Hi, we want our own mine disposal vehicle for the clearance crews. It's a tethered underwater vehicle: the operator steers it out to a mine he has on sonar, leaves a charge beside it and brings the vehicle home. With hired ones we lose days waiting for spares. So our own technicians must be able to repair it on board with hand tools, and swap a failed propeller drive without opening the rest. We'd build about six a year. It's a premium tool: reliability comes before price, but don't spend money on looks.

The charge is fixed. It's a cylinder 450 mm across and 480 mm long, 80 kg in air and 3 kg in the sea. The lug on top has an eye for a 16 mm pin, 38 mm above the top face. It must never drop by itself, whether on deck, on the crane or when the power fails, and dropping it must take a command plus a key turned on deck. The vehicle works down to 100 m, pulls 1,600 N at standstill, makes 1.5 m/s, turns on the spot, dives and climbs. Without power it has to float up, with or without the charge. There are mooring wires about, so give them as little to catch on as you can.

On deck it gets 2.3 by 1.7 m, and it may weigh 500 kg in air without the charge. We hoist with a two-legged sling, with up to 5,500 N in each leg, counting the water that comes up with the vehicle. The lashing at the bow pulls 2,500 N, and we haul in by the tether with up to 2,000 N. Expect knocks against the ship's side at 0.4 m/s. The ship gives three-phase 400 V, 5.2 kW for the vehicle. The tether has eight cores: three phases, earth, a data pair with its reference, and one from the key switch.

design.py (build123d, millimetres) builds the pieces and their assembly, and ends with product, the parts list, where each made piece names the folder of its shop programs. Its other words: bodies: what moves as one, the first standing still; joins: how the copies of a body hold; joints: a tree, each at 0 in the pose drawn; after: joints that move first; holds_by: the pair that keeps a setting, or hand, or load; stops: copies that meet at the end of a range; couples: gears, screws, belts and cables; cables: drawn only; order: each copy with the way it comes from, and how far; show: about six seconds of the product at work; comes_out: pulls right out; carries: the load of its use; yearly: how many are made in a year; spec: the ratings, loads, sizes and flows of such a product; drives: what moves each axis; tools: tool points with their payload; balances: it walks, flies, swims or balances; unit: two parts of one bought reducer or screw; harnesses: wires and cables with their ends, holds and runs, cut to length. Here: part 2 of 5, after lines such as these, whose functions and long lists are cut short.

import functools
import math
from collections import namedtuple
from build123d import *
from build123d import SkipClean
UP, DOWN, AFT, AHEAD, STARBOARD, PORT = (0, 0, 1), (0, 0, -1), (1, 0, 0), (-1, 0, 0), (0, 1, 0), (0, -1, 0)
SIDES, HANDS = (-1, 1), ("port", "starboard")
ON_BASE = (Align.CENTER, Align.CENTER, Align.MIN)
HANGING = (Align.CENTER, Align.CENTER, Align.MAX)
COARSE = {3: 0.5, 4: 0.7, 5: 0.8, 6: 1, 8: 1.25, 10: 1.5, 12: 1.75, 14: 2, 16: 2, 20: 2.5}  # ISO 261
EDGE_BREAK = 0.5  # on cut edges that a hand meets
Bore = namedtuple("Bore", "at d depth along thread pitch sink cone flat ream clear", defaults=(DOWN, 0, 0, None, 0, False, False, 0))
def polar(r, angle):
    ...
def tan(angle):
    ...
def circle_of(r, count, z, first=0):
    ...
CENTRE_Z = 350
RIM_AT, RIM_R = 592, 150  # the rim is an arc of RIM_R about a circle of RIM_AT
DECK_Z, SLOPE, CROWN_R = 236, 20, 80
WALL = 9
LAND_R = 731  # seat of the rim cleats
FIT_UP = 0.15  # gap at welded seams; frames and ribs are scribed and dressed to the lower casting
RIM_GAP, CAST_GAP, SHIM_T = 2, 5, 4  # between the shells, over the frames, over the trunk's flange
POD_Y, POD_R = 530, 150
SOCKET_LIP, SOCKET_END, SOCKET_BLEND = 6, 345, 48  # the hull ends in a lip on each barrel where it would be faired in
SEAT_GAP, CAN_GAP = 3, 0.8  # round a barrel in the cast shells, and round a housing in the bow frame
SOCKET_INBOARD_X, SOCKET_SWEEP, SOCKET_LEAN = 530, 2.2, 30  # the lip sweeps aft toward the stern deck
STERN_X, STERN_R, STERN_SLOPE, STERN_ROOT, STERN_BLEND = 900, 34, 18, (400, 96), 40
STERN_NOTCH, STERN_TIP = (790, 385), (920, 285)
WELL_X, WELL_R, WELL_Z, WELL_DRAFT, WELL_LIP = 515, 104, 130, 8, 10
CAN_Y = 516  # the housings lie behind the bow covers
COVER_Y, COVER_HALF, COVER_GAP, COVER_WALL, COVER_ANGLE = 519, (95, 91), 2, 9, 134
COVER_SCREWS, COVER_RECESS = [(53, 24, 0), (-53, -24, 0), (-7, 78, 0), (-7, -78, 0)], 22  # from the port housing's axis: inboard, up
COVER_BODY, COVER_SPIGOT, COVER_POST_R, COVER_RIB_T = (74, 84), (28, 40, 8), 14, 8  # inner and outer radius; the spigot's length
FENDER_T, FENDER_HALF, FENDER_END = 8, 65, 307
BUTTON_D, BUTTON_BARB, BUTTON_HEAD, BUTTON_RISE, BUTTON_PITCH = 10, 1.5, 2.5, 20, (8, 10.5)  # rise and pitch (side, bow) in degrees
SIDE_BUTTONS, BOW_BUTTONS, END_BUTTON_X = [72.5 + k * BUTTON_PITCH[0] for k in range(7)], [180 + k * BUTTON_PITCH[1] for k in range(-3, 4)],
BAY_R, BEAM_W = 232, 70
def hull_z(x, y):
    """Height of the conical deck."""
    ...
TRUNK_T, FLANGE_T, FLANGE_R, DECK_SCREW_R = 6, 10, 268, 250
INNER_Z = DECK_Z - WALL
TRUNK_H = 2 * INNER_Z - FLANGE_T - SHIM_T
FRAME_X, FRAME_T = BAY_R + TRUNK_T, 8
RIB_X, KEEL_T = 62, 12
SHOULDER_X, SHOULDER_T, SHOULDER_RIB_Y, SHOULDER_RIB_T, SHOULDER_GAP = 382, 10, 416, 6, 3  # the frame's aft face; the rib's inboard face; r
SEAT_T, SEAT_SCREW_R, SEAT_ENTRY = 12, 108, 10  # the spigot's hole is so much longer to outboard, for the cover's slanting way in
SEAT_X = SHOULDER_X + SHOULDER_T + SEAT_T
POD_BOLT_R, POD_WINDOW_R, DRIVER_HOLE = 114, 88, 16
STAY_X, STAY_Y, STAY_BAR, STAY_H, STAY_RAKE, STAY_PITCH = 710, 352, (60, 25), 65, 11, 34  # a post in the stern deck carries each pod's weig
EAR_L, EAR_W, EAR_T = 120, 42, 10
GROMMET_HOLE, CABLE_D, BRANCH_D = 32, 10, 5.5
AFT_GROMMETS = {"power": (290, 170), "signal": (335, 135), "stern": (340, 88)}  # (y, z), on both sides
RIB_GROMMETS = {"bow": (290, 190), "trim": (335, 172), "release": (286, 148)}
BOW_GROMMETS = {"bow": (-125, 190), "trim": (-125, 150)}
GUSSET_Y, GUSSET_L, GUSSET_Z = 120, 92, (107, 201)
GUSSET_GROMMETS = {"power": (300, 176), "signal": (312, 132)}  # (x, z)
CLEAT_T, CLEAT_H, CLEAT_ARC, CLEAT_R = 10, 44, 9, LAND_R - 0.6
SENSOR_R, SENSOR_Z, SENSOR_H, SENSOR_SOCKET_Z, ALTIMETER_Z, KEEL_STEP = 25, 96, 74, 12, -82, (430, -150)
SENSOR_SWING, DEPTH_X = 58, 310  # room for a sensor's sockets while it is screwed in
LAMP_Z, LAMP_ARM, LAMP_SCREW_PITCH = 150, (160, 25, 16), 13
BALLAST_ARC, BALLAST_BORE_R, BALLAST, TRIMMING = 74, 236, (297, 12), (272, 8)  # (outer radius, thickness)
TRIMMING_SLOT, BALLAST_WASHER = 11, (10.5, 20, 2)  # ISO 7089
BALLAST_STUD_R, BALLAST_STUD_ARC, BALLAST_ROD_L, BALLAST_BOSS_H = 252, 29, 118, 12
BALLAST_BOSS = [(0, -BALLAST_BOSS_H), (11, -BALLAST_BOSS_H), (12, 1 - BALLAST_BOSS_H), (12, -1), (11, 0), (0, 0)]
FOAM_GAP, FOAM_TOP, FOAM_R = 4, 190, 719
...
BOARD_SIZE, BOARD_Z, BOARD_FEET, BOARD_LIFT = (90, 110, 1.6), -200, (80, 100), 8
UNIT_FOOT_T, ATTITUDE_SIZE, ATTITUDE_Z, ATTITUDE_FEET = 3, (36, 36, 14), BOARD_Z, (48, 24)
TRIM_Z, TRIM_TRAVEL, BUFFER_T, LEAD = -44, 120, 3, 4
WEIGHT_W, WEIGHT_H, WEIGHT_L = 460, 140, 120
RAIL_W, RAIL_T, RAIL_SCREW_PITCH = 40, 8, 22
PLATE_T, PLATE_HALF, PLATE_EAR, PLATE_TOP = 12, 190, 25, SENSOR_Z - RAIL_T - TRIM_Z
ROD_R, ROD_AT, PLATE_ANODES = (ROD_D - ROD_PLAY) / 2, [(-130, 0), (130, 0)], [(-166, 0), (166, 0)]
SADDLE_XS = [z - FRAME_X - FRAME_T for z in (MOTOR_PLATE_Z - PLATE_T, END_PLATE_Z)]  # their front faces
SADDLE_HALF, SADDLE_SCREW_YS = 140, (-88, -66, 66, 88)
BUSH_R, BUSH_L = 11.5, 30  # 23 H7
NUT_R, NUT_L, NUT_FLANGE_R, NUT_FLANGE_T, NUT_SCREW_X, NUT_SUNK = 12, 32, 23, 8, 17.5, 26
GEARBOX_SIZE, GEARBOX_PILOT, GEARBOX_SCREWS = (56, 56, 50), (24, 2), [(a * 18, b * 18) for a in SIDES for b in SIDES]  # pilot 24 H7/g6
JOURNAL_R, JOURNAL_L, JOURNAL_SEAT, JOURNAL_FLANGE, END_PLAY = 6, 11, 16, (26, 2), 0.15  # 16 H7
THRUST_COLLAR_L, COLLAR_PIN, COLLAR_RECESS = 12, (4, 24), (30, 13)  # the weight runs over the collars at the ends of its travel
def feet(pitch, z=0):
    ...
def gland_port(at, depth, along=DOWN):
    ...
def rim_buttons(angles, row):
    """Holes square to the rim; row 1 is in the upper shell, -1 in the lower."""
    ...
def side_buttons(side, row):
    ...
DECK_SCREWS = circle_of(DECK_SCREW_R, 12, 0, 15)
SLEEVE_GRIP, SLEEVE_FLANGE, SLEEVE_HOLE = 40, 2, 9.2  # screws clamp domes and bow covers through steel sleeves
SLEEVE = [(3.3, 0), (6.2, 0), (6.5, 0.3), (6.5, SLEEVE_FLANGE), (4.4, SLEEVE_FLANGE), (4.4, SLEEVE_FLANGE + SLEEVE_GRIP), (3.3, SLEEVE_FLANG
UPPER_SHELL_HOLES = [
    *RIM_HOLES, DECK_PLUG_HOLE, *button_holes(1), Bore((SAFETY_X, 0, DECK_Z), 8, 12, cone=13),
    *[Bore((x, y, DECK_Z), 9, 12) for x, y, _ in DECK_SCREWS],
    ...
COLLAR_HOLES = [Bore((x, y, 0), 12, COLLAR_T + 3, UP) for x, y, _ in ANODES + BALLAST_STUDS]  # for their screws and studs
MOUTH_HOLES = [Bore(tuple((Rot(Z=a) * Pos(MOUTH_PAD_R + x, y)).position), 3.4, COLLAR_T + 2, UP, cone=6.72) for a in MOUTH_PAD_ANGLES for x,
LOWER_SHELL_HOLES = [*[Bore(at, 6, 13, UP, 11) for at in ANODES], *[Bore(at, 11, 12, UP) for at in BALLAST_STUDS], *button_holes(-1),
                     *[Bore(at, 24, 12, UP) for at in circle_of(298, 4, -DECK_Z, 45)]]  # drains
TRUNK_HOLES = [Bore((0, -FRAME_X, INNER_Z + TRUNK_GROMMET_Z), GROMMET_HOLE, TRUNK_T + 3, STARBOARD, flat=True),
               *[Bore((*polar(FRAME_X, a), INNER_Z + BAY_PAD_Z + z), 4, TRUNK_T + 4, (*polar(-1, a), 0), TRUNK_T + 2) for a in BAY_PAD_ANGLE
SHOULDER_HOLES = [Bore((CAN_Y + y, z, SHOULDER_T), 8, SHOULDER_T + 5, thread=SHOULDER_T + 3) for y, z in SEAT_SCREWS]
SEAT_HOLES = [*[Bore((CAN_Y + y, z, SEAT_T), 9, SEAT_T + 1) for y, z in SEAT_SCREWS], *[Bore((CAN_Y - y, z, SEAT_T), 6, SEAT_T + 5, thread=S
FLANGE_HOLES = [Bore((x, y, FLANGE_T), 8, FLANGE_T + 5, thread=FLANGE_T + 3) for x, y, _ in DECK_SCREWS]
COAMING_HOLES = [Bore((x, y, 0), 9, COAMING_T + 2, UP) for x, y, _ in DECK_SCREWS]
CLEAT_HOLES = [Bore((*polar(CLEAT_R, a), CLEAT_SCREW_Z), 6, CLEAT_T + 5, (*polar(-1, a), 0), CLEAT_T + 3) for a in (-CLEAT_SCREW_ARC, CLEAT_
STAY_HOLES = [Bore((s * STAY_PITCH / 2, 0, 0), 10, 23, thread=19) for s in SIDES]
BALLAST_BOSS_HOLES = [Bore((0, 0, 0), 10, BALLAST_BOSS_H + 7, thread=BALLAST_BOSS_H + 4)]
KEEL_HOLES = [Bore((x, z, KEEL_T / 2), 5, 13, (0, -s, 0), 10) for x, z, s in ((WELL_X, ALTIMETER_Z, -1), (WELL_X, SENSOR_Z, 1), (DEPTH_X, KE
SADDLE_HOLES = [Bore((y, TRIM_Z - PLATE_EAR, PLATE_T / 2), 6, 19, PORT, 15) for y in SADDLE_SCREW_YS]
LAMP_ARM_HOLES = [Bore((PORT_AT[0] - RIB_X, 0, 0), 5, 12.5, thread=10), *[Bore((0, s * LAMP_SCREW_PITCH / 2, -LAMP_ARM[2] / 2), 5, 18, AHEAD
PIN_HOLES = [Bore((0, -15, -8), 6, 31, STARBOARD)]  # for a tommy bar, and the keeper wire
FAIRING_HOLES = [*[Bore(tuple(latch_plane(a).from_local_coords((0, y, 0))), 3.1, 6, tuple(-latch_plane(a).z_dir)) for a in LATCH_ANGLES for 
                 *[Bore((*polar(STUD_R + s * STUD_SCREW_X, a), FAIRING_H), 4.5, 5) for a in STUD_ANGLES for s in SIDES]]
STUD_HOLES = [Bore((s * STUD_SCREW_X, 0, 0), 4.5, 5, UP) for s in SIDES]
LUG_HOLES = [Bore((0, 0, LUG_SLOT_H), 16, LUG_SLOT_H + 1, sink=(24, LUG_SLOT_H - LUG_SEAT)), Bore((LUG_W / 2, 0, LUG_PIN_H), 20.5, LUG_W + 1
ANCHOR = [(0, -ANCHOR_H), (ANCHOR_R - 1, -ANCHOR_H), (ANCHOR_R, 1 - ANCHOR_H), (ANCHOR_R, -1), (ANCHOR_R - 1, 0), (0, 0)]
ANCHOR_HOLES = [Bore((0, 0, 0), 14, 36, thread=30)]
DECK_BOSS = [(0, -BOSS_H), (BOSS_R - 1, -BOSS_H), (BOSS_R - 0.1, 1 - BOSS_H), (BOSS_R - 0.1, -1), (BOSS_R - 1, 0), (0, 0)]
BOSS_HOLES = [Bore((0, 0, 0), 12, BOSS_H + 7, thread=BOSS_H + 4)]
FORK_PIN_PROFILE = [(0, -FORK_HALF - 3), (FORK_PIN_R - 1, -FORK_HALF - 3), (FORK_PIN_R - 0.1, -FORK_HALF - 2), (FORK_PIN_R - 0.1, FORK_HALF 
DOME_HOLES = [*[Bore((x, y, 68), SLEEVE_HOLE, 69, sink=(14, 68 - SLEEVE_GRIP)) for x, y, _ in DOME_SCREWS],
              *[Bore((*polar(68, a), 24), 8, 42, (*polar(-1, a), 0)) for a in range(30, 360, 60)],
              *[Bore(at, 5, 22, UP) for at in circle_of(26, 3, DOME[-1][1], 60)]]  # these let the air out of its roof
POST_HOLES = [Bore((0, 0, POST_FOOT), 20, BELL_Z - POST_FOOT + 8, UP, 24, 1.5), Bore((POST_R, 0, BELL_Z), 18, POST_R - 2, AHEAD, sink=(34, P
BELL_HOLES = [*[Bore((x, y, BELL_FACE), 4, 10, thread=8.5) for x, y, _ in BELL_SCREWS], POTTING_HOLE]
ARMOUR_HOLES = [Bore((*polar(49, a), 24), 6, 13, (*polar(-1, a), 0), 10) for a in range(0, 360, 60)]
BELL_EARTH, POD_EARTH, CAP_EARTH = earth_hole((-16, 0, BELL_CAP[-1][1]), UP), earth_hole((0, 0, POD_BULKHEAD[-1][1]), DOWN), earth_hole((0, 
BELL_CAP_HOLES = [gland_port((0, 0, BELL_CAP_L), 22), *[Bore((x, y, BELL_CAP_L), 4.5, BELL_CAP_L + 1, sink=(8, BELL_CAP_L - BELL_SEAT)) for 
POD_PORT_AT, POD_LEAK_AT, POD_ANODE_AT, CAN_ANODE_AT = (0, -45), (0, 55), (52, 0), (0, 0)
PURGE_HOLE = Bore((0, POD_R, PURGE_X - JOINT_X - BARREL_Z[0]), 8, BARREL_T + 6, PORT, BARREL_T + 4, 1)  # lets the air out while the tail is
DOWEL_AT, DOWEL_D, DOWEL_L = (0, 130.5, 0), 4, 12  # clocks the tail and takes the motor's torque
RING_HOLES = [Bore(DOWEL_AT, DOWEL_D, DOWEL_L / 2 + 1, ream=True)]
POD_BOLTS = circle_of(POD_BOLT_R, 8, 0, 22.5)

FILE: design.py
BULKHEAD_HOLES = [*[Bore(at, 10, 18, UP, 15) for at in POD_BOLTS], *[gland_port((*at, 0), 24, UP) for at in (POD_PORT_AT, POD_LEAK_AT)], Bore((*POD_ANODE_AT, 0), 6, 13, UP, 11)]
BAND_HOLES = [*[Bore((BAND_SCREW_R, BAND_SEAT, s * BAND_SCREW_Z), 5.5, BAND_SEAT, PORT) for s in SIDES],
              *[Bore((-BAND_SCREW_R, BAND_SPLIT, s * BAND_SCREW_Z), 5, 18, STARBOARD, 15) for s in SIDES]]
CARRIER_SCREW_R, CARRIER_SEAT = 64, 281
MOUNT_SCREWS, MOTOR_SCREWS, CARRIER_SCREWS = circle_of(112.5, 6, 0), circle_of(65, 4, 0, 45), circle_of(CARRIER_SCREW_R, 4, 0, 45)
TEST_PLUG_AT = (0, 145, 56)
CONE_HOLES = [*[Bore((x, y, CONE_FACE), 6, 19, UP, 15) for x, y, _ in MOUNT_SCREWS], *[Bore((x, y, CONE_END[1]), 6, 17, thread=13) for x, y, _ in CARRIER_SCREWS],
              Bore(DOWEL_AT, DOWEL_D + 0.2, DOWEL_L / 2 + 1, UP), Bore(TEST_PLUG_AT, 20, 25, PORT, 22, 1.5, clear=4)]
MOUNT_HOLES = [*[Bore(at, 6.6, MOUNT_T + 1, UP) for at in MOUNT_SCREWS], *[Bore(at, 9, MOUNT_T + 1, UP) for at in MOTOR_SCREWS],
               Bore((0, -86, 0), 8, MOUNT_T + 1, UP)]  # what passes the seals drains to the leak probe
OIL_PLUG_ANGLE = 67.5  # between a fin and a screw
OIL_HOLE = Bore((*polar(74, OIL_PLUG_ANGLE), 279), 8, 59, (*polar(-1, OIL_PLUG_ANGLE), 0), 16, 1)
CARRIER_HOLES = [*[Bore((x, y, CARRIER_SEAT), 6.6, 10) for x, y, _ in CARRIER_SCREWS], OIL_HOLE]
SPINNER_HOLES = [Bore((0, 0, 0), 16, 38, UP, 29), Bore((0, SPINNER_R, SET_SCREW_Z - PROP_Z[1]), 6, SPINNER_R, PORT, 30),
                 Bore((-SPINNER_R, 0, TOMMY_Z), TOMMY_D, 59, AFT, sink=(TOMMY_SPOT_D, SPINNER_R - TOMMY_SPOT_R))]
FOOT_HOLES = [Bore((x, -FOOT_W / 2, RIVET_H), 4.1, FOOT_W + 1, STARBOARD) for x in RIVET_XS]
FIN_HOLES = [Bore((*on_foot(x, RIVET_H), FIN_T), 4.1, FIN_T + 1) for x in RIVET_XS]
CAP_SCREWS, CAP_MOUNTS, CAP_PORTS = circle_of(CAP_SCREW_R, 6, 0), circle_of(CAP_MOUNT_R, 3, 0, 90), [*circle_of(CAP_PORT_R, 6, 0), (0, 0, 0)]
CAP_HOLES = [Bore(at, 4.5, CAP_T + 1) for at in CAP_SCREWS]
BLANK_CAP_HOLES = [*CAP_HOLES, Bore((*CAN_ANODE_AT, 0), 6, 12, thread=10)]
CONNECTOR_CAP_HOLES = [*CAP_HOLES, *[Bore(at, 6, 13, thread=10) for at in CAP_MOUNTS], *[gland_port(at, 2 * CAP_T) for at in CAP_PORTS],
                       *[Bore((*at, -2 * CAP_T), 4, 12, UP, 9) for at in TRAY_SCREWS], CAP_EARTH]
CAN_HOLES = [Bore((x, y, z), 4, 14, way, 11) for x, y, _ in CAP_SCREWS for z, way in ((0, UP), (CAN_L, DOWN))]
TRAY_HOLES = [Bore((x, TRAY_Y, z), d, TRAY_T + 4, PORT, TRAY_T + 2) for d, pitch, at in ((4, ATTITUDE_FEET, ATTITUDE_Z), (4, SUPPLY_FEET, SUPPLY_Z), (4, BLOCK_FEET, BLOCK_Z), (3, BOARD_FEET, BOARD_Z))
              for x, z in feet(pitch, at)] + [Bore((x, TRAY_Y, z), 4.5, TRAY_T + 1, PORT) for x, z in feet(DRIVE_FEET, DRIVE_Z)]
CRADLE_HOLES = [Bore((x, CRADLE_FLOOR, z), 4, 13, PORT, 10) for x, z in feet(DRIVE_FEET, CRADLE_L / 2)]
PLATE_HOLES = [*[Bore((*at, PLATE_T), 10.1, PLATE_T + 1) for at in ROD_AT], Bore((0, 0, PLATE_T), JOURNAL_SEAT, PLATE_T + 1, sink=(GEARBOX_PILOT[0], GEARBOX_PILOT[1] + 0.5))]
GEARBOX_HOLES = [Bore((*at, 0), 4.5, PLATE_T + 1, UP, sink=(8, 4.5)) for at in GEARBOX_SCREWS]
PLATE_JIG_HOLES = [*[Bore((y, PLATE_EAR, PLATE_T / 2), 6.6, 2 * PLATE_EAR + 1, PORT) for y in SADDLE_SCREW_YS], *[Bore((*at, PLATE_T), 6, PLATE_T + 5, thread=PLATE_T + 3) for at in PLATE_ANODES],
                   *[Bore((s * RAIL_SCREW_PITCH / 2, PLATE_TOP, PLATE_T / 2), 5, 13, PORT, 10) for s in SIDES]]
RAIL_SCREWS = [(x + PLATE_T / 2, s * RAIL_SCREW_PITCH / 2, RAIL_T) for x in SADDLE_XS for s in SIDES]
RAIL_HOLES = [*[Bore(at, 5.5, RAIL_T + 1) for at in RAIL_SCREWS], Bore((-WELL_X, 0, RAIL_T), 5, RAIL_T + 4, thread=RAIL_T + 2)]
WEIGHT_HOLES = [*[Bore((*at, WEIGHT_L), 2 * BUSH_R, WEIGHT_L + 1) for at in ROD_AT], Bore((0, 0, WEIGHT_L), 2 * NUT_R + 0.5, WEIGHT_L + 1),
                *[Bore((s * NUT_SCREW_X, 0, WEIGHT_L - NUT_SUNK), 5, 13, thread=10) for s in SIDES]]
THRUST_COLLAR_HOLES = [Bore((0, JOURNAL_FLANGE[0] / 2, THRUST_COLLAR_L / 2), COLLAR_PIN[0], JOURNAL_FLANGE[0] + 1, PORT, ream=True)]
CHEEK_HOLES = [Bore((*at, CHEEK_T), d, CHEEK_T + 1) for at, d in ((FORK_PIN, 2 * FORK_PIN_R), (CHEEK_WIRE_HOLE, 3))]


# ---- Sketches and cutters that many pieces share
def profile(points, grooves=()):
    """Half the section of a round piece, in the plane XZ."""
    with BuildSketch(Plane.XZ) as sketch:
        with BuildLine():
            for a, b in zip(points, [*points[1:], points[0]]):
                if len(b) == 3:
                    RadiusArc(a[:2], b[:2], b[2])
                else:
                    Line(a[:2], b)
        make_face()
        for g in grooves:
            with BuildLine():
                Polyline((g.floor, g.z0), (g.mouth, g.z0 - g.flare[0]), (g.mouth, g.z1 + g.flare[1]), (g.floor, g.z1), close=True)
            make_face(mode=Mode.SUBTRACT)
    return sketch.sketch


def outline(corners):
    """A face through corners (x, y) or (x, y, corner radius)."""
    if sum(a[0] * b[1] - b[0] * a[1] for a, b in zip(corners, [*corners[1:], corners[0]])) < 0:
        corners = corners[::-1]
    with BuildSketch() as sketch:
        Polygon(*[c[:2] for c in corners], align=None)
        for c in corners:
            if c[2:] and c[2]:
                fillet(sketch.vertices().sort_by_distance((*c[:2], 0))[0], c[2])
    return sketch.sketch


def drill_size(hole):
    return round(hole.d - (hole.pitch or COARSE[hole.d]) + 0.001, 1) if hole.thread else hole.d


def drills(holes):
    """What drills, taps and sinks take out."""
    cutters = []
    for h in holes:
        r, core = h.d / 2, drill_size(h) / 2
        if h.sink:
            points = [(h.sink[0] / 2, -h.clear), (h.sink[0] / 2, h.sink[1]), (r, h.sink[1])]
        elif h.cone:
            points = [(h.cone / 2 + h.clear, -h.clear), (r, h.cone / 2 - r)]
        else:
            points = [(r, -h.clear)]
        points += [(r, h.thread), (core, h.thread)] if h.thread else []
        points += [(core, h.depth), (0, h.depth + (0 if h.flat else core * tan(31))), (0, -h.clear)]
        mouth = Plane(h.at, z_dir=h.along) if h.along[2] else Plane(h.at, UP, h.along)
        cutters.append(mouth * Solid.revolve(profile(points).face(), 360, Axis.Z))
    return cutters


def turned(points, grooves=(), holes=()):
    """A round piece with its grooves and holes."""
    with BuildPart() as piece:
        revolve(profile(points, grooves), Axis.Z)
        if holes:
            add(drills(holes), mode=Mode.SUBTRACT)
    return piece.part


def ring(bore, outside, length, z=0):
    return turned([(bore / 2, z), (outside / 2, z), (outside / 2, z + length), (bore / 2, z + length)])


def spun_room(foot_r, rim_r, height, corner, inset):
    """Half the section of a dish that stands on z = 0, or of the room inside it."""
    lean = (rim_r - foot_r) / height
    side = inset * math.hypot(1, lean)
    return outline([(0, inset), (foot_r - side + lean * inset, inset, corner - inset), (rim_r - side, height), (0, height)])


def spun(foot_r, rim_r, height, corner, t, hole_r=0, holes=()):
    with BuildPart() as dish:
        with BuildSketch(Plane.XZ):
            add(spun_room(foot_r, rim_r, height, corner, 0))
            add(spun_room(foot_r, rim_r, height, corner, t), mode=Mode.SUBTRACT)
        revolve(axis=Axis.Z)
        if hole_r:
            Cylinder(hole_r, 3 * t, mode=Mode.SUBTRACT)
        if holes:
            add(drills(holes), mode=Mode.SUBTRACT)
    return dish.part


def crease(part, *bodies):
    """The edges of a part along which these bodies meet."""
    return [e for e in part.edges() if all(min(s.distance_to(e @ 0.43) for s in b.shells()) < 0.01 for b in bodies)]


# ---- The hull's skin
def saucer(inset=0):
    r, top = RIM_R - inset, DECK_Z - inset
    dx, dz = polar(r, 90 - SLOPE)
    knee = RIM_AT + dx - (top - dz) / tan(SLOPE)
    with BuildPart() as lens:
        with BuildSketch(Plane.XZ) as half:
            with BuildLine():
                Polyline((RIM_AT + dx, dz), (knee, top), (0, top), (0, -top), (knee, -top), (RIM_AT + dx, -dz))
                ThreePointArc((RIM_AT + dx, -dz), (RIM_AT + r, 0), (RIM_AT + dx, dz))
            make_face()
            fillet([v for v in half.vertices() if abs(v.X - knee) < 0.01], CROWN_R - inset)
        revolve(axis=Axis.Z)
    return lens.part


def pod_sockets(inset):
    """The two collars out of which the barrels come."""
    with BuildPart() as sockets:
        with BuildSketch(Plane.YZ.offset(50)):
            with Locations((POD_Y, 0)):
                Circle(POD_R + SOCKET_LIP - inset)
        extrude(amount=650)
        with BuildPart(mode=Mode.SUBTRACT):
            with BuildSketch(Plane((0, POD_Y, 0), AFT, (0, *polar(1, 90 + SOCKET_LEAN)))):
                turn = (SOCKET_INBOARD_X - SOCKET_END) / SOCKET_SWEEP
                add(outline([(SOCKET_END, 200), (SOCKET_END, turn), (SOCKET_INBOARD_X + 200 * SOCKET_SWEEP, -200), (1000, 200)]))
            extrude(amount=250, both=True)
            split(bisect_by=Plane.XY)
            mirror(about=Plane.XY)
        mirror(about=Plane.XZ)
    return sockets.part


def blended_saucer(inset=0):
    with BuildPart() as body:
        add(saucer(inset))
        add(pod_sockets(inset))
        barrels = [Solid.make_cylinder(POD_R + SOCKET_LIP - inset, 1000, Plane((0, s * POD_Y, 0), STARBOARD, AFT)) for s in SIDES]
        fillet([e for barrel in barrels for e in crease(body.part, saucer(inset), barrel)], SOCKET_BLEND + inset)
    return body.part


def stern_deck(inset=0):
    r, nose = STERN_R - inset, STERN_X - STERN_R
    dx, dz = polar(r, 90 - STERN_SLOPE)
    plan = [(300, POD_Y), (STERN_NOTCH[0] - inset, POD_Y), *[(x - inset, y - inset / 2) for x, y in (STERN_NOTCH, STERN_TIP)]]
    with BuildPart() as deck:
        with BuildSketch(Plane.XZ):
            with BuildLine():
                ThreePointArc((nose + dx, dz), (nose + r, 0), (nose + dx, -dz))
                ends = [TangentArc((nose + dx, s * dz), (STERN_ROOT[0], s * (STERN_ROOT[1] - inset)), tangent=polar(1, s * (180 - STERN_SLOPE))) @ 1 for s in SIDES]
                Line(*ends)
            make_face()
        extrude(amount=POD_Y - 20, both=True)
        extrude(outline([*plan, *[(x, -y) for x, y in plan[::-1]]]), amount=120, both=True, taper=2, mode=Mode.INTERSECT)
    return deck.part


def well(side, grow=0):
    r, floor = WELL_R + grow, WELL_Z - grow
    with BuildPart() as pit:
        with BuildSketch(Plane((side * WELL_X, 0, 0), (side, 0, 0), (0, -side, 0))):
            add(outline([(0, floor), (r, floor, 4 + grow), (r + 130 * tan(WELL_DRAFT), floor + 130), (0, floor + 130)]))
        revolve(axis=Axis((side * WELL_X, 0, 0), UP))
    return pit.part


def cover_cutter(side, grow):
    """A bow opening: nearly round as seen from ahead, with its edge square to the skin."""
    plane = Plane((0, 0, 0), (*polar(1, side * COVER_ANGLE + 90), 0), (*polar(1, side * COVER_ANGLE), 0))
    rim = []
    for u, v, _ in circle_of(1, 16, 0, 90):
        y, z = COVER_Y + u * (COVER_HALF[0] + grow), v * (COVER_HALF[1] + grow)
        r = RIM_AT + math.sqrt(RIM_R ** 2 - z ** 2)
        rim.append(tuple(plane.to_local_coords(Vector(-math.sqrt(r ** 2 - y ** 2), side * y, z)))[:2])
    with BuildPart() as cutter:
        with BuildSketch(plane.offset(RIM_AT)):
            with BuildLine():
                loop = Spline(*rim, periodic=True, mode=Mode.PRIVATE)
                add([loop.trim(0, 0.5), loop.trim(0.5, 1)])
            make_face()
        extrude(amount=200, dir=plane.z_dir)
    return cutter.part


def hull_outside():
    deck = stern_deck()
    with BuildPart() as stern:
        add(saucer())
        add(deck)
        Box(2000, 2 * (POD_Y - 60), 600, mode=Mode.INTERSECT)
        fillet(crease(stern.part, saucer(), deck), STERN_BLEND)
    with BuildPart() as body:
        add(blended_saucer())
        add(stern.part)
    return body.part


def hull_room():
    with BuildPart() as room:
        add(saucer(WALL))
        revolve(profile([(0, -300), (LAND_R - 7, -300), (LAND_R, 0), (LAND_R - 7, 300), (0, 300)]), Axis.Z, mode=Mode.INTERSECT)
        add(stern_deck(WALL))
    return room.part


def hull_openings():
    """Seats of the barrels, and the two bow openings."""
    seats = [Solid.make_cylinder(POD_R + SEAT_GAP, 700, Plane((FRAME_X, s * POD_Y, 0), STARBOARD, AFT)) for s in SIDES]
    return [*seats, *[cover_cutter(s, COVER_GAP) for s in SIDES]]


def cast_hole(x, y, z, r):
    """An upright hole of radius r at height z, which narrows toward the parting."""
    return Solid.make_cone(r + 20 * tan(1.5), r - 50 * tan(1.5), 70, Plane((x, y, z + math.copysign(20, z)), AFT, (0, 0, -z)))


def upper_outside():
    with BuildPart() as body:
        add(hull_outside())
        with Locations((0, 0, RIM_GAP / 2)):
            Box(2000, 2000, 300, align=ON_BASE, mode=Mode.INTERSECT)
        for s in SIDES:
            add(well(s), mode=Mode.SUBTRACT)
            fillet(crease(body.part, well(s), saucer()), WELL_LIP)
        with BuildSketch(Plane.XY.offset(INNER_Z - 1)) as windows:  # what is left between them is the hanger beam
            Circle(BAY_R)
            Rectangle(2 * BAY_R, BEAM_W, mode=Mode.SUBTRACT)
            Rectangle(BEAM_W, 2 * BAY_R, mode=Mode.SUBTRACT)
            fillet(windows.vertices(), 30)
        extrude(amount=WALL + 2, taper=-2, mode=Mode.SUBTRACT)
        add([cast_hole(LUG_X, s * LUG_Y, DECK_Z - WALL, LUG_R + 0.6) for s in SIDES], mode=Mode.SUBTRACT)  # dressed to the lug before it is welded
        add([cast_hole(PORT_AT[0], s * PORT_AT[1], DECK_Z, PORT_HOLE_R) for s in SIDES], mode=Mode.SUBTRACT)
        add([cast_hole(s * WELL_X, 0, WELL_Z, SENSOR_R + CAST_GAP) for s in SIDES], mode=Mode.SUBTRACT)
    return body.part


def upper_room():
    with BuildPart() as room:
        add(hull_room())
        add([well(s, WALL) for s in SIDES], mode=Mode.SUBTRACT)
    return room.part


def make_upper_shell():
    with BuildPart() as shell:
        add(upper_outside())
        add(upper_room(), mode=Mode.SUBTRACT)
        add(hull_openings(), mode=Mode.SUBTRACT)
        with SkipClean():
            add(drills(UPPER_SHELL_HOLES), mode=Mode.SUBTRACT)
    return shell.part


def lower_outside():
    with BuildPart() as body:
        add(hull_outside())
        with Locations((0, 0, -RIM_GAP / 2)):
            Box(2000, 2000, 300, align=HANGING, mode=Mode.INTERSECT)
        add(cast_hole(0, 0, -DECK_Z, BAY_R + 0.5), mode=Mode.SUBTRACT)
        add(cast_hole(WELL_X, 0, -hull_z(WELL_X, 0), SENSOR_R + 8), mode=Mode.SUBTRACT)  # the altimeter's window
    return body.part


def make_lower_shell():
    with BuildPart() as shell:
        add(lower_outside())
        add(hull_room(), mode=Mode.SUBTRACT)
        add(hull_openings(), mode=Mode.SUBTRACT)
        with SkipClean():
            add(drills(LOWER_SHELL_HOLES), mode=Mode.SUBTRACT)
    return shell.part


def fender_band():
    with BuildPart() as band:
        add(blended_saucer(-FENDER_T))
        add(blended_saucer(), mode=Mode.SUBTRACT)
        edge_r = RIM_AT + math.sqrt((RIM_R + FENDER_T) ** 2 - FENDER_HALF ** 2)
        bevel = [(edge_r + 30, FENDER_HALF - 6), (edge_r - 30, FENDER_HALF + 6), (0, FENDER_HALF + 6)]
        revolve(profile([*[(r, -z) for r, z in bevel[::-1]], *bevel]), Axis.Z, mode=Mode.INTERSECT)
        split(bisect_by=Plane.YZ.offset(FENDER_END), keep=Keep.BOTTOM)
    return band.part


def fender_lengths():
    """Port, bow and starboard."""
    with BuildPart() as lengths:
        add(fender_band())
        add([cover_cutter(s, COVER_GAP + 1) for s in SIDES], mode=Mode.SUBTRACT)
    return lengths.solids().sort_by(Axis.Y)


def buttons(holes):
    """The fender's studs: each has a barb behind the shell, and a cone to lead it in."""
    r = BUTTON_D / 2
    return [Plane(h.at, z_dir=h.along) * turned([(0, -2), (r, -2), (r, wall), (r + BUTTON_BARB, wall), (r + BUTTON_BARB, wall + 0.8), (r - 1, wall + BUTTON_HEAD), (0, wall + BUTTON_HEAD)])
            for h, wall in [(h, h.depth - 1) for h in holes]]


def make_side_fender():
    with BuildPart() as fender, SkipClean():
        add(fender_lengths()[0])
        add(buttons([h for row in SIDES for h in side_buttons(-1, row)]))
    return fender.part


def make_bow_fender():
    with BuildPart() as fender, SkipClean():
        add(fender_lengths()[1])
        add(buttons([h for row in SIDES for h in rim_buttons(BOW_BUTTONS, row)]))
    return fender.part


COVER_REACH = 240
COVER_HOLES = [Bore((-SEAT_X - COVER_REACH, y - CAN_Y, z), SLEEVE_HOLE, COVER_REACH + 2, AFT, sink=(COVER_RECESS, COVER_REACH - SLEEVE_GRIP)) for y, z, _ in COVER_SCREWS]
COVER_DRAINS = [Bore((-SEAT_X - 8, y - CAN_Y, COVER_HALF[1]), 6, 2 * COVER_HALF[1]) for y in (-34, 18)]  # they let out powder, air and water
PAD_HOLES = [Bore((-math.sqrt((RIM_AT + RIM_R) ** 2 - h.at[1] ** 2) - 30, *h.at[1:]), h.sink[0], 54, AFT) for h in COVER_HOLES[:2]]


def cover_pad_blank():
    with BuildPart() as pad:
        add(fender_band())
        add(cover_cutter(-1, -1), mode=Mode.INTERSECT)
    return pad.part


def make_cover_pad():
    with BuildPart() as pad:
        add(cover_pad_blank())
        with SkipClean():
            add(drills(PAD_HOLES), mode=Mode.SUBTRACT)
    return pad.part


def make_bow_cover():
    back = Plane((-SEAT_X, -CAN_Y, 0), STARBOARD, AFT)
    with BuildPart() as cover, SkipClean():
        add(saucer())
        add(cover_cutter(-1, 0), mode=Mode.INTERSECT)
        add(saucer(COVER_WALL), mode=Mode.SUBTRACT)
        with BuildPart():  # two tubes, four posts and their ribs reach back to the seat
            with BuildSketch(back):
                for inner, outer in (COVER_BODY, COVER_SPIGOT[:2]):
                    Circle(outer)
                    Circle(inner, mode=Mode.SUBTRACT)
                for y, z, _ in COVER_SCREWS:
                    with PolarLocations((COVER_BODY[0] + COVER_SPIGOT[1]) / 2, 1, math.degrees(math.atan2(z, y))):
                        Rectangle(COVER_BODY[0] - COVER_SPIGOT[0], COVER_RIB_T)
                with Locations(*COVER_SCREWS):
                    Circle(COVER_POST_R)
                Circle(COVER_BODY[1] + 2.5, mode=Mode.INTERSECT)
            extrude(amount=-COVER_REACH)
            add(saucer(COVER_WALL / 2), mode=Mode.INTERSECT)
        add(back * ring(2 * COVER_SPIGOT[0], 2 * COVER_SPIGOT[1], COVER_SPIGOT[2]))
        add(drills(COVER_HOLES + COVER_DRAINS), mode=Mode.SUBTRACT)
    return cover.part


COLLAR = (COLLAR_FOOT_R, FAIRING_R, CENTRE_Z - DECK_Z, COLLAR_CORNER, COLLAR_T, MOUTH_R)
COAMING = (COAMING_R, COAMING_R, COAMING_H, COAMING_CORNER, COAMING_T, BAY_R)


def make_belly_collar():
    return spun(*COLLAR, COLLAR_HOLES + MOUTH_HOLES)

def make_coaming():
    return spun(*COAMING, COAMING_HOLES)


# ---- Frame and buoyancy
def make_trunk():
    return turned([(BAY_R + EDGE_BREAK, 0), (FRAME_X, 0), (FRAME_X, TRUNK_H), (BAY_R, TRUNK_H), (BAY_R, EDGE_BREAK)], holes=TRUNK_HOLES)


def make_deck_shim():
    with BuildPart() as shim:
        with BuildSketch():
            Circle(FLANGE_R)
            Circle(BAY_R, mode=Mode.SUBTRACT)
            with Locations(*DECK_SCREWS):
                Circle(4.5, mode=Mode.SUBTRACT)
        extrude(amount=SHIM_T)
    return shim.part


def make_trunk_flange():
    with BuildPart() as flange:
        with BuildSketch():
            Circle(FLANGE_R)
            Circle(BAY_R, mode=Mode.SUBTRACT)
        extrude(amount=FLANGE_T)
        add(drills(FLANGE_HOLES), mode=Mode.SUBTRACT)
    return flange.part


def room_section(offset, gap, rim_gap):
    """The room in the hull, cut upright at this distance from its middle."""
    plane = Plane.YZ.offset(offset)
    cut = saucer(WALL + gap).intersect(Face.make_rect(2000, 600, plane))
    with BuildSketch() as sketch:
        with BuildLine():
            for edge in plane.to_local_coords(cut.faces()[0]).edges():
                add(edge if edge.geom_type in (GeomType.LINE, GeomType.CIRCLE) else Edge.make_spline([edge @ (k / 12) for k in range(13)]))
        make_face()
        Rectangle(2 * math.sqrt((LAND_R - rim_gap) ** 2 - offset ** 2), 600, mode=Mode.INTERSECT)
    return sketch.sketch


def hull_section(offset):
    """A plate that fits the lower shell and clears the upper."""
    with BuildSketch() as sketch:
        add(room_section(offset, FIT_UP, 1.2))
        with Locations((0, -CAST_GAP)):
            Rectangle(2000, 300, align=(Align.CENTER, Align.MAX), mode=Mode.INTERSECT)
        add(room_section(offset, CAST_GAP, CAST_GAP + 1))
    return sketch.sketch


def frame_blank():
    with BuildSketch() as sketch:
        add(hull_section(FRAME_X + FRAME_T))
        with Locations((0, INNER_Z)):
            Rectangle(260, 5 * FLANGE_T, mode=Mode.SUBTRACT)
        with Locations((-235, -60), (235, -60)):
            RectangleRounded(250, 190, 50, mode=Mode.SUBTRACT)
        with Locations((-200, -INNER_Z), (200, -INNER_Z)):  # limber holes
            Circle(18, mode=Mode.SUBTRACT)
    return sketch.sketch


def make_bow_frame():
    with BuildPart() as frame:
        with BuildSketch():
            add(frame_blank())
            with Locations((-CAN_Y, 0), (CAN_Y, 0)):
                Circle(CAN_R + CAN_GAP, mode=Mode.SUBTRACT)
            with Locations((-290, 115), (290, 115)):
                RectangleRounded(170, 90, 40, mode=Mode.SUBTRACT)
            with Locations(*BOW_GROMMETS.values()):
                Circle(GROMMET_HOLE / 2, mode=Mode.SUBTRACT)
        extrude(amount=FRAME_T)
    return frame.part


def make_aft_frame():
    with BuildPart() as frame:
        with BuildSketch():
            add(frame_blank())
            with Locations((-POD_Y, 0), (POD_Y, 0)):
                Circle(POD_WINDOW_R, mode=Mode.SUBTRACT)
                with Locations(*POD_BOLTS):
                    Circle(5.5, mode=Mode.SUBTRACT)
            with Locations(*[(s * y, z) for y, z in AFT_GROMMETS.values() for s in SIDES]):
                Circle(GROMMET_HOLE / 2, mode=Mode.SUBTRACT)
        extrude(amount=FRAME_T)
    return frame.part


def make_side_rib():
    with BuildPart() as rib:
        with BuildSketch():
            add(hull_section(RIB_X + FRAME_T))
            with Locations((math.sqrt(FRAME_X ** 2 - RIB_X ** 2) + 0.1, 0)):
                Rectangle(600, 600, align=(Align.MIN, Align.CENTER), mode=Mode.INTERSECT)
            with Locations((FRAME_X, INNER_Z)):
                Rectangle(60, 5 * FLANGE_T, mode=Mode.SUBTRACT)
            with Locations((LUG_Y, LUG_FOOT_Z)):
                Rectangle(2 * ANCHOR_R + FIT_UP, 2 * ANCHOR_H, mode=Mode.SUBTRACT)
            with Locations((LUG_Y, LUG_FOOT_Z + 16)):
                Rectangle(2 * LUG_R + 24, 44, mode=Mode.SUBTRACT)
            with Locations((325, -40)):
                RectangleRounded(100, 250, 45, mode=Mode.SUBTRACT)
            with Locations(*[(PORT_AT[1] + h.at[1], LAMP_Z + h.at[2]) for h in LAMP_ARM_HOLES[1:]]):
                Circle(3, mode=Mode.SUBTRACT)
            with Locations(*RIB_GROMMETS.values()):
                Circle(GROMMET_HOLE / 2, mode=Mode.SUBTRACT)
            for y, places, d in ((CAN_Y, [(0, 0)], 2 * RIB_WINDOW_R), (CAN_Y, CAP_SCREWS, 9), (CAN_Y, CAP_MOUNTS, 6.6), (POD_Y, POD_BOLTS, DRIVER_HOLE)):
                with Locations((y, 0)), Locations(*places):
                    Circle(d / 2, mode=Mode.SUBTRACT)
        extrude(amount=FRAME_T)
    return rib.part


def make_keel_rib():
    with BuildPart() as rib:
        with BuildSketch():
            add(hull_section(KEEL_T / 2))
            add(outline([(FRAME_X + FRAME_T, -300), (FRAME_X + FRAME_T, KEEL_STEP[1]), (*KEEL_STEP, 30), (KEEL_STEP[0], SENSOR_Z - 20), (WELL_X - SENSOR_R, SENSOR_Z), (800, SENSOR_Z), (800, -300)]),
                mode=Mode.INTERSECT)
            with Locations((WELL_X, ALTIMETER_Z)):
                RectangleRounded(2 * SENSOR_SWING, 300, 8, align=(Align.CENTER, Align.MAX), mode=Mode.SUBTRACT)
            with Locations((575, -12)):
                RectangleRounded(210, 100, 40, mode=Mode.SUBTRACT)
        extrude(amount=KEEL_T)
        add(drills(KEEL_HOLES), mode=Mode.SUBTRACT)
    return rib.part


def make_shoulder_rib():
    start = FRAME_X + FRAME_T
    with BuildPart() as rib:
        with BuildSketch():
            add(hull_section(SHOULDER_RIB_Y + SHOULDER_RIB_T))
            add(outline([(start, -300), (SHOULDER_X, -300), (SHOULDER_X, SEAT_SCREW_R), (start, SEAT_SCREW_R)]), mode=Mode.INTERSECT)
            with Locations(((start + SHOULDER_X) / 2, -32)), GridLocations(0, 88, 1, 3):
                Circle(32, mode=Mode.SUBTRACT)
        extrude(amount=SHOULDER_RIB_T)
    return rib.part


def make_shoulder_frame():
    """A C round the housing's front cap, open to outboard."""
    top = SEAT_SCREW_R + 12
    with BuildPart() as frame:
        with BuildSketch():
            add(hull_section(SHOULDER_X + SHOULDER_T))
            add(outline([(SHOULDER_RIB_Y, -300), (CAN_Y + 60, -300), (CAN_Y + 60, 0), (CAN_Y, 0), (CAN_Y, top, 8), (SHOULDER_RIB_Y, top, 8)]), mode=Mode.INTERSECT)
            with Locations((CAN_Y, 0)):
                Circle(CAN_R + SHOULDER_GAP, mode=Mode.SUBTRACT)
        extrude(amount=SHOULDER_T)
        add(drills(SHOULDER_HOLES), mode=Mode.SUBTRACT)
    return frame.part


def make_cover_seat():
    with BuildPart() as seat:
        with BuildSketch():
            add(room_section(SEAT_X, CAST_GAP, CAST_GAP + 1))
            with Locations((SHOULDER_RIB_Y, 0)):
                RectangleRounded(300, 2 * SEAT_SCREW_R + 24, 30, align=(Align.MIN, Align.CENTER), mode=Mode.INTERSECT)
            with Locations((CAN_Y + SEAT_ENTRY / 2, 0)):
                SlotCenterToCenter(SEAT_ENTRY, 2 * COVER_SPIGOT[1] + 0.6, mode=Mode.SUBTRACT)
        extrude(amount=SEAT_T)
        add(drills(SEAT_HOLES), mode=Mode.SUBTRACT)
    return seat.part


def make_lamp_arm():
    with BuildPart() as arm:
        Box(*LAMP_ARM, align=(Align.MAX, Align.CENTER, Align.MAX))
        add(drills(LAMP_ARM_HOLES), mode=Mode.SUBTRACT)
    return arm.part


def make_gusset():
    with BuildPart() as gusset:
        x = FRAME_X + FRAME_T
        with BuildSketch():
            add(outline([(x, GUSSET_Z[0]), (x + GUSSET_L, GUSSET_Z[0], 15), (x + GUSSET_L, GUSSET_Z[1], 15), (x, GUSSET_Z[1])]))
            with Locations(*GUSSET_GROMMETS.values()):
                Circle(GROMMET_HOLE / 2, mode=Mode.SUBTRACT)
        extrude(amount=FRAME_T)
    return gusset.part


def make_stay_post():
    half, drop = STAY_BAR[0] / 2, STAY_BAR[0] / 2 * tan(STAY_RAKE)
    with BuildPart() as post:
        extrude(Plane.XZ * outline([(-half, 0), (-half, -STAY_H - drop), (half, drop - STAY_H), (half, 0)]), amount=STAY_BAR[1] / 2, both=True)
        add(drills(STAY_HOLES), mode=Mode.SUBTRACT)
    return post.part


def make_pod_ear():
    root = POD_Y - POD_R - STAY_Y
    with BuildPart() as ear:
        with BuildSketch():
            add(outline([(EAR_L / 2, root), (-EAR_L / 2, root), (-EAR_L / 4 - 3, root - EAR_W, 8), (EAR_L / 4 + 3, root - EAR_W, 8)]))
            with Locations(*[h.at for h in STAY_HOLES]):
                Circle(6, mode=Mode.SUBTRACT)
        extrude(amount=EAR_T)
    return ear.part


def saddle(x):
    with BuildPart() as plate:
        with BuildSketch():
            add(room_section(-x, 0, 1.2))
            with Locations((0, TRIM_Z - PLATE_EAR)):
                Rectangle(2 * SADDLE_HALF, 300, align=(Align.CENTER, Align.MAX), mode=Mode.INTERSECT)
            with Locations((0, TRIM_Z - PLATE_EAR - 45)):
                RectangleRounded(110, 300, 20, align=(Align.CENTER, Align.MAX), mode=Mode.SUBTRACT)
        extrude(amount=PLATE_T)
        add(drills(SADDLE_HOLES), mode=Mode.SUBTRACT)
    return plate.part


def make_front_saddle():
    return saddle(SADDLE_XS[0])


def make_rear_saddle():
    return saddle(SADDLE_XS[1])


def make_rim_cleat():
    with BuildPart() as cleat:
        with BuildSketch(Plane.XZ.rotated((0, 0, -CLEAT_ARC / 2))):
            with Locations((CLEAT_R - CLEAT_T / 2, 0)):
                Rectangle(CLEAT_T, CLEAT_H)
        revolve(axis=Axis.Z, revolution_arc=CLEAT_ARC)
        add(drills(CLEAT_HOLES), mode=Mode.SUBTRACT)
    return cleat.part


def collar_weight(radius, t, slotted=False):
    with BuildPart() as plate:
        with BuildSketch() as sector:
            Circle(radius)
            Circle(BALLAST_BORE_R, mode=Mode.SUBTRACT)
            add(outline([(0, 0), *[polar(2 * radius, s * BALLAST_ARC / 2) for s in SIDES]]), mode=Mode.INTERSECT)
            fillet([v for v in sector.vertices() if abs(v.Y) > 1], 5)
            with Locations(*[polar(BALLAST_STUD_R, s * BALLAST_STUD_ARC) for s in SIDES]):
                Circle(TRIMMING_SLOT / 2 if slotted else 6, mode=Mode.SUBTRACT)
                if slotted:
                    Rectangle(radius, TRIMMING_SLOT, align=(Align.MIN, Align.CENTER), mode=Mode.SUBTRACT)
        extrude(amount=t)
    return plate.part


def make_ballast_plate():
    return collar_weight(*BALLAST)


def make_trimming_plate():
    return collar_weight(*TRIMMING, slotted=True)


def make_ballast_boss():
    return turned(BALLAST_BOSS, holes=BALLAST_BOSS_HOLES)


def foam(x, section, hand):
    with BuildPart() as block:
        extrude(Plane.YZ.offset(x) * outline([(hand * y, z) for y, z in section]), amount=FOAM_R - abs(x), dir=(x / abs(x), 0, 0))
        add(saucer(WALL + FOAM_GAP), mode=Mode.INTERSECT)
        Cylinder(FOAM_R, 600, mode=Mode.INTERSECT)
    return block.part


def slab(size):
    with BuildPart() as block:
        Box(*size, align=ON_BASE)
    return block.part


def strip(section, length):
    with BuildPart() as block:
        extrude(outline(section), amount=length, dir=UP)
    return block.part


def make_side_foam():
    return strip(SIDE_FOAM, SIDE_FOAM_L)


def make_rim_foam():
    return strip(RIM_FOAM, SIDE_FOAM_L)


def make_corner_foam():
    return strip(CORNER_FOAM, CORNER_FOAM_H)


def make_bilge_foam():
    return strip(BILGE_FOAM, BILGE_FOAM_W)


def make_cheek_foam():
    return strip(CHEEK_FOAM, CHEEK_FOAM_L)


def make_trunk_foam():
    return strip(TRUNK_FOAM, TRUNK_FOAM_Z[1] - TRUNK_FOAM_Z[0])


def make_bay_foam():
    return strip(BAY_FOAM, BAY_FOAM_H)


def make_quarter_foam():
    return strip(QUARTER_FOAM, BAY_FOAM_H)


def make_wing_foam():
    return strip(WING_FOAM, WING_FOAM_W)


def make_nose_foam():
    return strip(NOSE_FOAM, NOSE_FOAM_W)


def make_brow_foam():
    return slab(BROW_FOAM)


def make_rail_foam():
    return slab(RAIL_FOAM)


def make_crown_foam():
    with BuildPart() as block:
        with BuildSketch():
            Circle(CROWN_FOAM_R)
            Circle(CROWN_FOAM_EYE / 2, mode=Mode.SUBTRACT)
            with Locations(*[at[:2] for at in VENTS[1:]]):
                Circle(VENT_D / 2, mode=Mode.SUBTRACT)
        extrude(amount=CROWN_FOAM_H)
    return block.part


def make_filler_foam():
    return slab(FILLER_FOAM)


def make_bow_foam_left():
    return foam(*BOW_FOAM, -1)


def make_bow_foam_right():
    return foam(*BOW_FOAM, 1)


def make_wedge_foam_left():
    return foam(*WEDGE_FOAM, -1)


def make_wedge_foam_right():
    return foam(*WEDGE_FOAM, 1)


# ---- Deck fittings
FAIRING = (FAIRING_TOP_R, FAIRING_R, FAIRING_H, FAIRING_EDGE, FAIRING_T, 0)
SCALLOP_PLANE = Plane(Pos(FAIRING_R, 0) * Rot(Y=-FAIRING_LEAN) * Pos(SCALLOP_OUT, 0) * Rot(Z=180))  # z up the scallop's axis, x toward the fairing


def scallop_rise(angle, z):
    """How far along its axis the scallop's face is at the height z."""
    return (z - SCALLOP_PLANE.from_local_coords((*polar(SCALLOP_R, angle), 0)).Z) / SCALLOP_PLANE.z_dir.Z


def make_scallop():
    """A dent in the fairing, which clears a leg of the bridle."""
    with BuildPart() as scallop:
        for k in range(7):
            angle = SCALLOP_ARC * (k / 6 - 0.5)
            low, high = scallop_rise(angle, SCALLOP_LIFT), scallop_rise(angle, FAIRING_H)
            with BuildSketch(Plane(SCALLOP_PLANE.location * Rot(Z=angle) * Plane.XZ.location)):
                with Locations((SCALLOP_R, low)):
                    Rectangle(FAIRING_T, high - low, align=Align.MIN)
        loft()
    return scallop.part


def scallop_gap(side, reach=FAIRING_R + 15):
    """Where the scallop is let in, seen from above."""
    a, m, b = [SCALLOP_PLANE.from_local_coords((*polar(SCALLOP_R + FAIRING_T + 0.1, angle), scallop_rise(angle, FAIRING_H))) for angle in (-SCALLOP_ARC / 2, 0, SCALLOP_ARC / 2)]
    with BuildSketch(Rot(Z=side * SCALLOP_ANGLE)) as gap:
        with BuildLine():
            ThreePointArc((a.X, a.Y), (m.X, m.Y), (b.X, b.Y))
            Polyline((b.X, b.Y), (reach, b.Y), (reach, a.Y), (a.X, a.Y))
        make_face()
    return gap.sketch


def catch_slots():
    with BuildSketch() as slots:
        with PolarLocations(CATCH_SLOT_R, len(LATCH_ANGLES), LATCH_ANGLES[0]):
            SlotOverall(*CATCH_SLOT)
    return slots.sketch


def make_fairing():
    with BuildPart() as fairing:
        with Locations(Location((0, 0, FAIRING_H), (180, 0, 0))):
            add(spun(*FAIRING))
        for s in SIDES:
            extrude(scallop_gap(s), amount=FAIRING_H, dir=UP, mode=Mode.SUBTRACT)
        with Locations(*VENTS):
            Hole(VENT_D / 2)
        extrude(Plane.XZ * outline(ARCH), amount=400, both=True, mode=Mode.SUBTRACT)
        extrude(Plane.YZ * outline(NOTCH), amount=400, both=True, mode=Mode.SUBTRACT)
        extrude(catch_slots(), amount=FAIRING_H, mode=Mode.SUBTRACT)
        add(drills(FAIRING_HOLES), mode=Mode.SUBTRACT)
    return fairing.part


def make_catch():
    with BuildPart() as catch:
        extrude(outline(CATCH), amount=CATCH_T)
    return catch.part


def make_line_stud():
    with BuildPart() as stud:
        revolve(profile(LINE_STUD), Axis.Z)
        with Locations(*[(0, s * (STUD_FOOT_W / 2 + 10), 0) for s in SIDES]):
            Box(60, 20, 10, mode=Mode.SUBTRACT)
        add(drills(STUD_HOLES), mode=Mode.SUBTRACT)
    return stud.part


def make_lifting_lug():
    with BuildPart() as lug:
        Cylinder(LUG_R, LUG_PIN_H + LUG_R, align=ON_BASE)
        with BuildSketch(Plane.YZ):
            with Locations((0, LUG_PIN_H - 3)):
                Circle(LUG_R + 1)
                Rectangle(2 * LUG_R + 2, 100, align=(Align.CENTER, Align.MAX))
        extrude(amount=LUG_R + 1, both=True, mode=Mode.INTERSECT)
        with Locations((0, 0, LUG_SLOT_H)):
            Box(LUG_SLOT, 80, 80, align=ON_BASE, mode=Mode.SUBTRACT)
        with Locations(*[(s * (LUG_W / 2 + 10), 0, LUG_SLOT_H + 10) for s in SIDES]):
            Box(20, 80, 80, align=ON_BASE, mode=Mode.SUBTRACT)
        add(drills(LUG_HOLES), mode=Mode.SUBTRACT)
    return lug.part


def make_lifting_pin():
    return turned(LIFTING_PIN, PIN_GROOVES, PIN_HOLES)


def make_lug_anchor():
    return turned(ANCHOR, holes=ANCHOR_HOLES)


def make_deck_boss():
    return turned(DECK_BOSS, holes=BOSS_HOLES)


def make_bow_fork():
    with BuildPart() as fork:
        with BuildSketch():
            add(outline([*FORK_TONGUE, *[(x, -y, *r) for x, y, *r in FORK_TONGUE[::-1]]]))
            Circle(FORK_EYE_R, mode=Mode.SUBTRACT)
        extrude(amount=FORK_T)
    return fork.part


def make_fork_cheek():
    with BuildPart() as cheek:
        extrude(outline(FORK_CHEEK), amount=CHEEK_T)
        add(drills(CHEEK_HOLES), mode=Mode.SUBTRACT)
    return cheek.part


def make_fork_pad():
    with BuildPart() as pad:
        with BuildSketch():
            RectangleRounded(22, 76, 4)
        extrude(amount=EYES[2][2] - DECK_Z)
    return pad.part


def make_fork_pin():
    return turned(FORK_PIN_PROFILE)


def port_windows():
    with BuildSketch() as windows:
        Circle(PORT_WINDOW_R)
        for angle in (45, -45):
            Rectangle(80, PORT_BAR, rotation=angle, mode=Mode.SUBTRACT)
        fillet(windows.vertices(), 3.5)
    return windows.sketch


def make_marker_guard():
    with BuildPart() as guard:
        revolve(profile(PORT_GUARD), Axis.Z)
        extrude(port_windows(), amount=10, both=True, mode=Mode.SUBTRACT)
    return guard.part


def make_marker_lens():
    with BuildPart() as lens:
        Cylinder(PORT_GUARD[0][0] - 0.2, LENS_T, align=ON_BASE)
    return lens.part


def make_horn():
    with BuildPart() as horn:
        with BuildSketch():
            add(outline(HORN))
            with Locations(HORN_EYE):
                Circle(HORN_EYE_R, mode=Mode.SUBTRACT)
        extrude(amount=HORN_T)
    return horn.part


def make_horn_pad():
    return slab(HORN_PAD)


def make_dome():
    return turned(DOME, holes=DOME_HOLES)


def make_screw_sleeve():
    return turned(SLEEVE)


# ---- Tether swivel
def make_swivel_socket():
    with BuildPart() as socket:
        revolve(profile(SWIVEL_SOCKET), Axis.Z)
        with BuildSketch(Plane.XY.offset(STOP_Z[0])):
            Circle(2 * STOP_R)
            add(outline([(0, 0), *[polar(3 * STOP_R, 180 + s * STOP_HALF) for s in SIDES]]), mode=Mode.SUBTRACT)
        extrude(amount=STOP_Z[1], mode=Mode.SUBTRACT)
    return socket.part


def make_thrust_washer():
    return ring(*THRUST_WASHER)


def make_swivel_bush():
    return turned(SWIVEL_BUSH)


def stop_track():
    """The socket's lug runs where the front half of the post's collar is cut away."""
    with BuildSketch() as track:
        Rectangle(2 * POST_COLLAR_R, 4 * POST_COLLAR_R, align=(Align.MAX, Align.CENTER))
        Circle(STOP_R - 1, mode=Mode.SUBTRACT)
        fillet(track.vertices().sort_by_distance((0, 0, 0))[:2], 7.1)
    return track.sketch


def make_swivel_post():
    with BuildPart() as post:
        revolve(profile(SWIVEL_POST, POST_GROOVES), Axis.Z)
        extrude(stop_track(), amount=POST_COLLAR_Z[1] + 1, mode=Mode.SUBTRACT)
        with Locations(*[(0, s * (STOP_R + 5), 0) for s in SIDES]):  # the stop faces are squared from the front
            Box(10, 12, POST_COLLAR_Z[1] + 1, align=(Align.MAX, Align.CENTER, Align.MIN), mode=Mode.SUBTRACT)
        add(drills(POST_HOLES), mode=Mode.SUBTRACT)
    return post.part


def make_bell():
    return turned(BELL, holes=BELL_HOLES)


def make_bell_cap():
    return turned(BELL_CAP, BELL_CAP_GROOVES, [*BELL_CAP_HOLES, *ARMOUR_HOLES, BELL_EARTH])


# ---- Pods
def make_barrel():
    length = BARREL_Z[1] - BARREL_Z[0]
    return turned([(POD_R - BARREL_T, 0), (POD_R, 0), (POD_R, length), (POD_R - BARREL_T, length)], holes=[PURGE_HOLE])


def make_pod_bulkhead():
    return turned(POD_BULKHEAD, holes=[*BULKHEAD_HOLES, POD_EARTH])


def make_joint_ring():
    return turned(JOINT_RING, JOINT_RING_GROOVES, RING_HOLES)


def band_pockets():
    """Room for the screws' heads."""
    with BuildSketch() as pockets:
        with Locations(*[(BAND_SCREW_R + 6, s * BAND_SCREW_Z) for s in SIDES]):
            SlotCenterToCenter(12, 10.2)
    return pockets.sketch

def make_band_half():
    with BuildPart() as band:
        revolve(profile(BAND, BAND_GROOVES), Axis.Z)
        split(bisect_by=Plane((0, BAND_SPLIT, 0), z_dir=STARBOARD))
        extrude(Plane.XZ.offset(-BAND_SEAT) * band_pockets(), amount=-60, mode=Mode.SUBTRACT)
        add(drills(BAND_HOLES), mode=Mode.SUBTRACT)
    return band.part


def make_tail_cone():
    return turned(TAIL_CONE, CONE_GROOVES, CONE_HOLES)


def make_motor_mount():
    return turned(MOTOR_MOUNT, holes=MOUNT_HOLES)


def make_propeller_shaft():
    with BuildPart() as shaft:
        revolve(profile(SHAFT, SHAFT_GROOVES), Axis.Z)
        for width, length, z, floor in KEYS.values():
            with BuildSketch(Plane((floor, 0, z), UP, AFT)):
                SlotOverall(length, width)
            extrude(amount=10, mode=Mode.SUBTRACT)
    return shaft.part


def make_bearing_spacer():
    return turned(SPACER)


def carrier_pockets():
    """Room for the screws' heads, open to the outside."""
    with BuildSketch() as pockets:
        with PolarLocations(CARRIER_SCREW_R + 10, 4, 45):
            SlotCenterToCenter(20, 12)
    return pockets.sketch


def make_seal_carrier():
    with BuildPart() as carrier:
        revolve(profile(SEAL_CARRIER, CARRIER_GROOVES), Axis.Z)
        extrude(carrier_pockets().moved(Pos(0, 0, CARRIER_SEAT)), amount=40, mode=Mode.SUBTRACT)
        add(drills(CARRIER_HOLES), mode=Mode.SUBTRACT)
    return carrier.part


def blade_chords(hand, grow=0):
    """For each station of a blade: its plane, one end of its chord, and its thickness."""
    return [(Plane((r, 0, BLADE_Z), STARBOARD, AFT), polar(chord / 2 + grow, hand * math.degrees(math.atan2(PROP_PITCH, math.tau * r))), t) for r, chord, t in BLADE]


def propeller_blades(hand):
    edge = BLADE_EDGE / 2
    with BuildPart() as blade:
        for plane, (u, v), t in blade_chords(hand):
            with BuildSketch(plane):
                with BuildLine():
                    ThreePointArc((-u, -v - edge), (0, -t / 2), (u, v - edge))
                    Line((u, v - edge), (u, v + edge))
                    ThreePointArc((u, v + edge), (0, t / 2), (-u, edge - v))
                    Line((-u, edge - v), (-u, -v - edge))
                make_face()
        loft()
        Cylinder(PROP_R, 1000, rotation=(0, 0, 180), mode=Mode.INTERSECT)
    return [Rot(Z=360 * (k + 0.5) / BLADES) * blade.part for k in range(BLADES)]
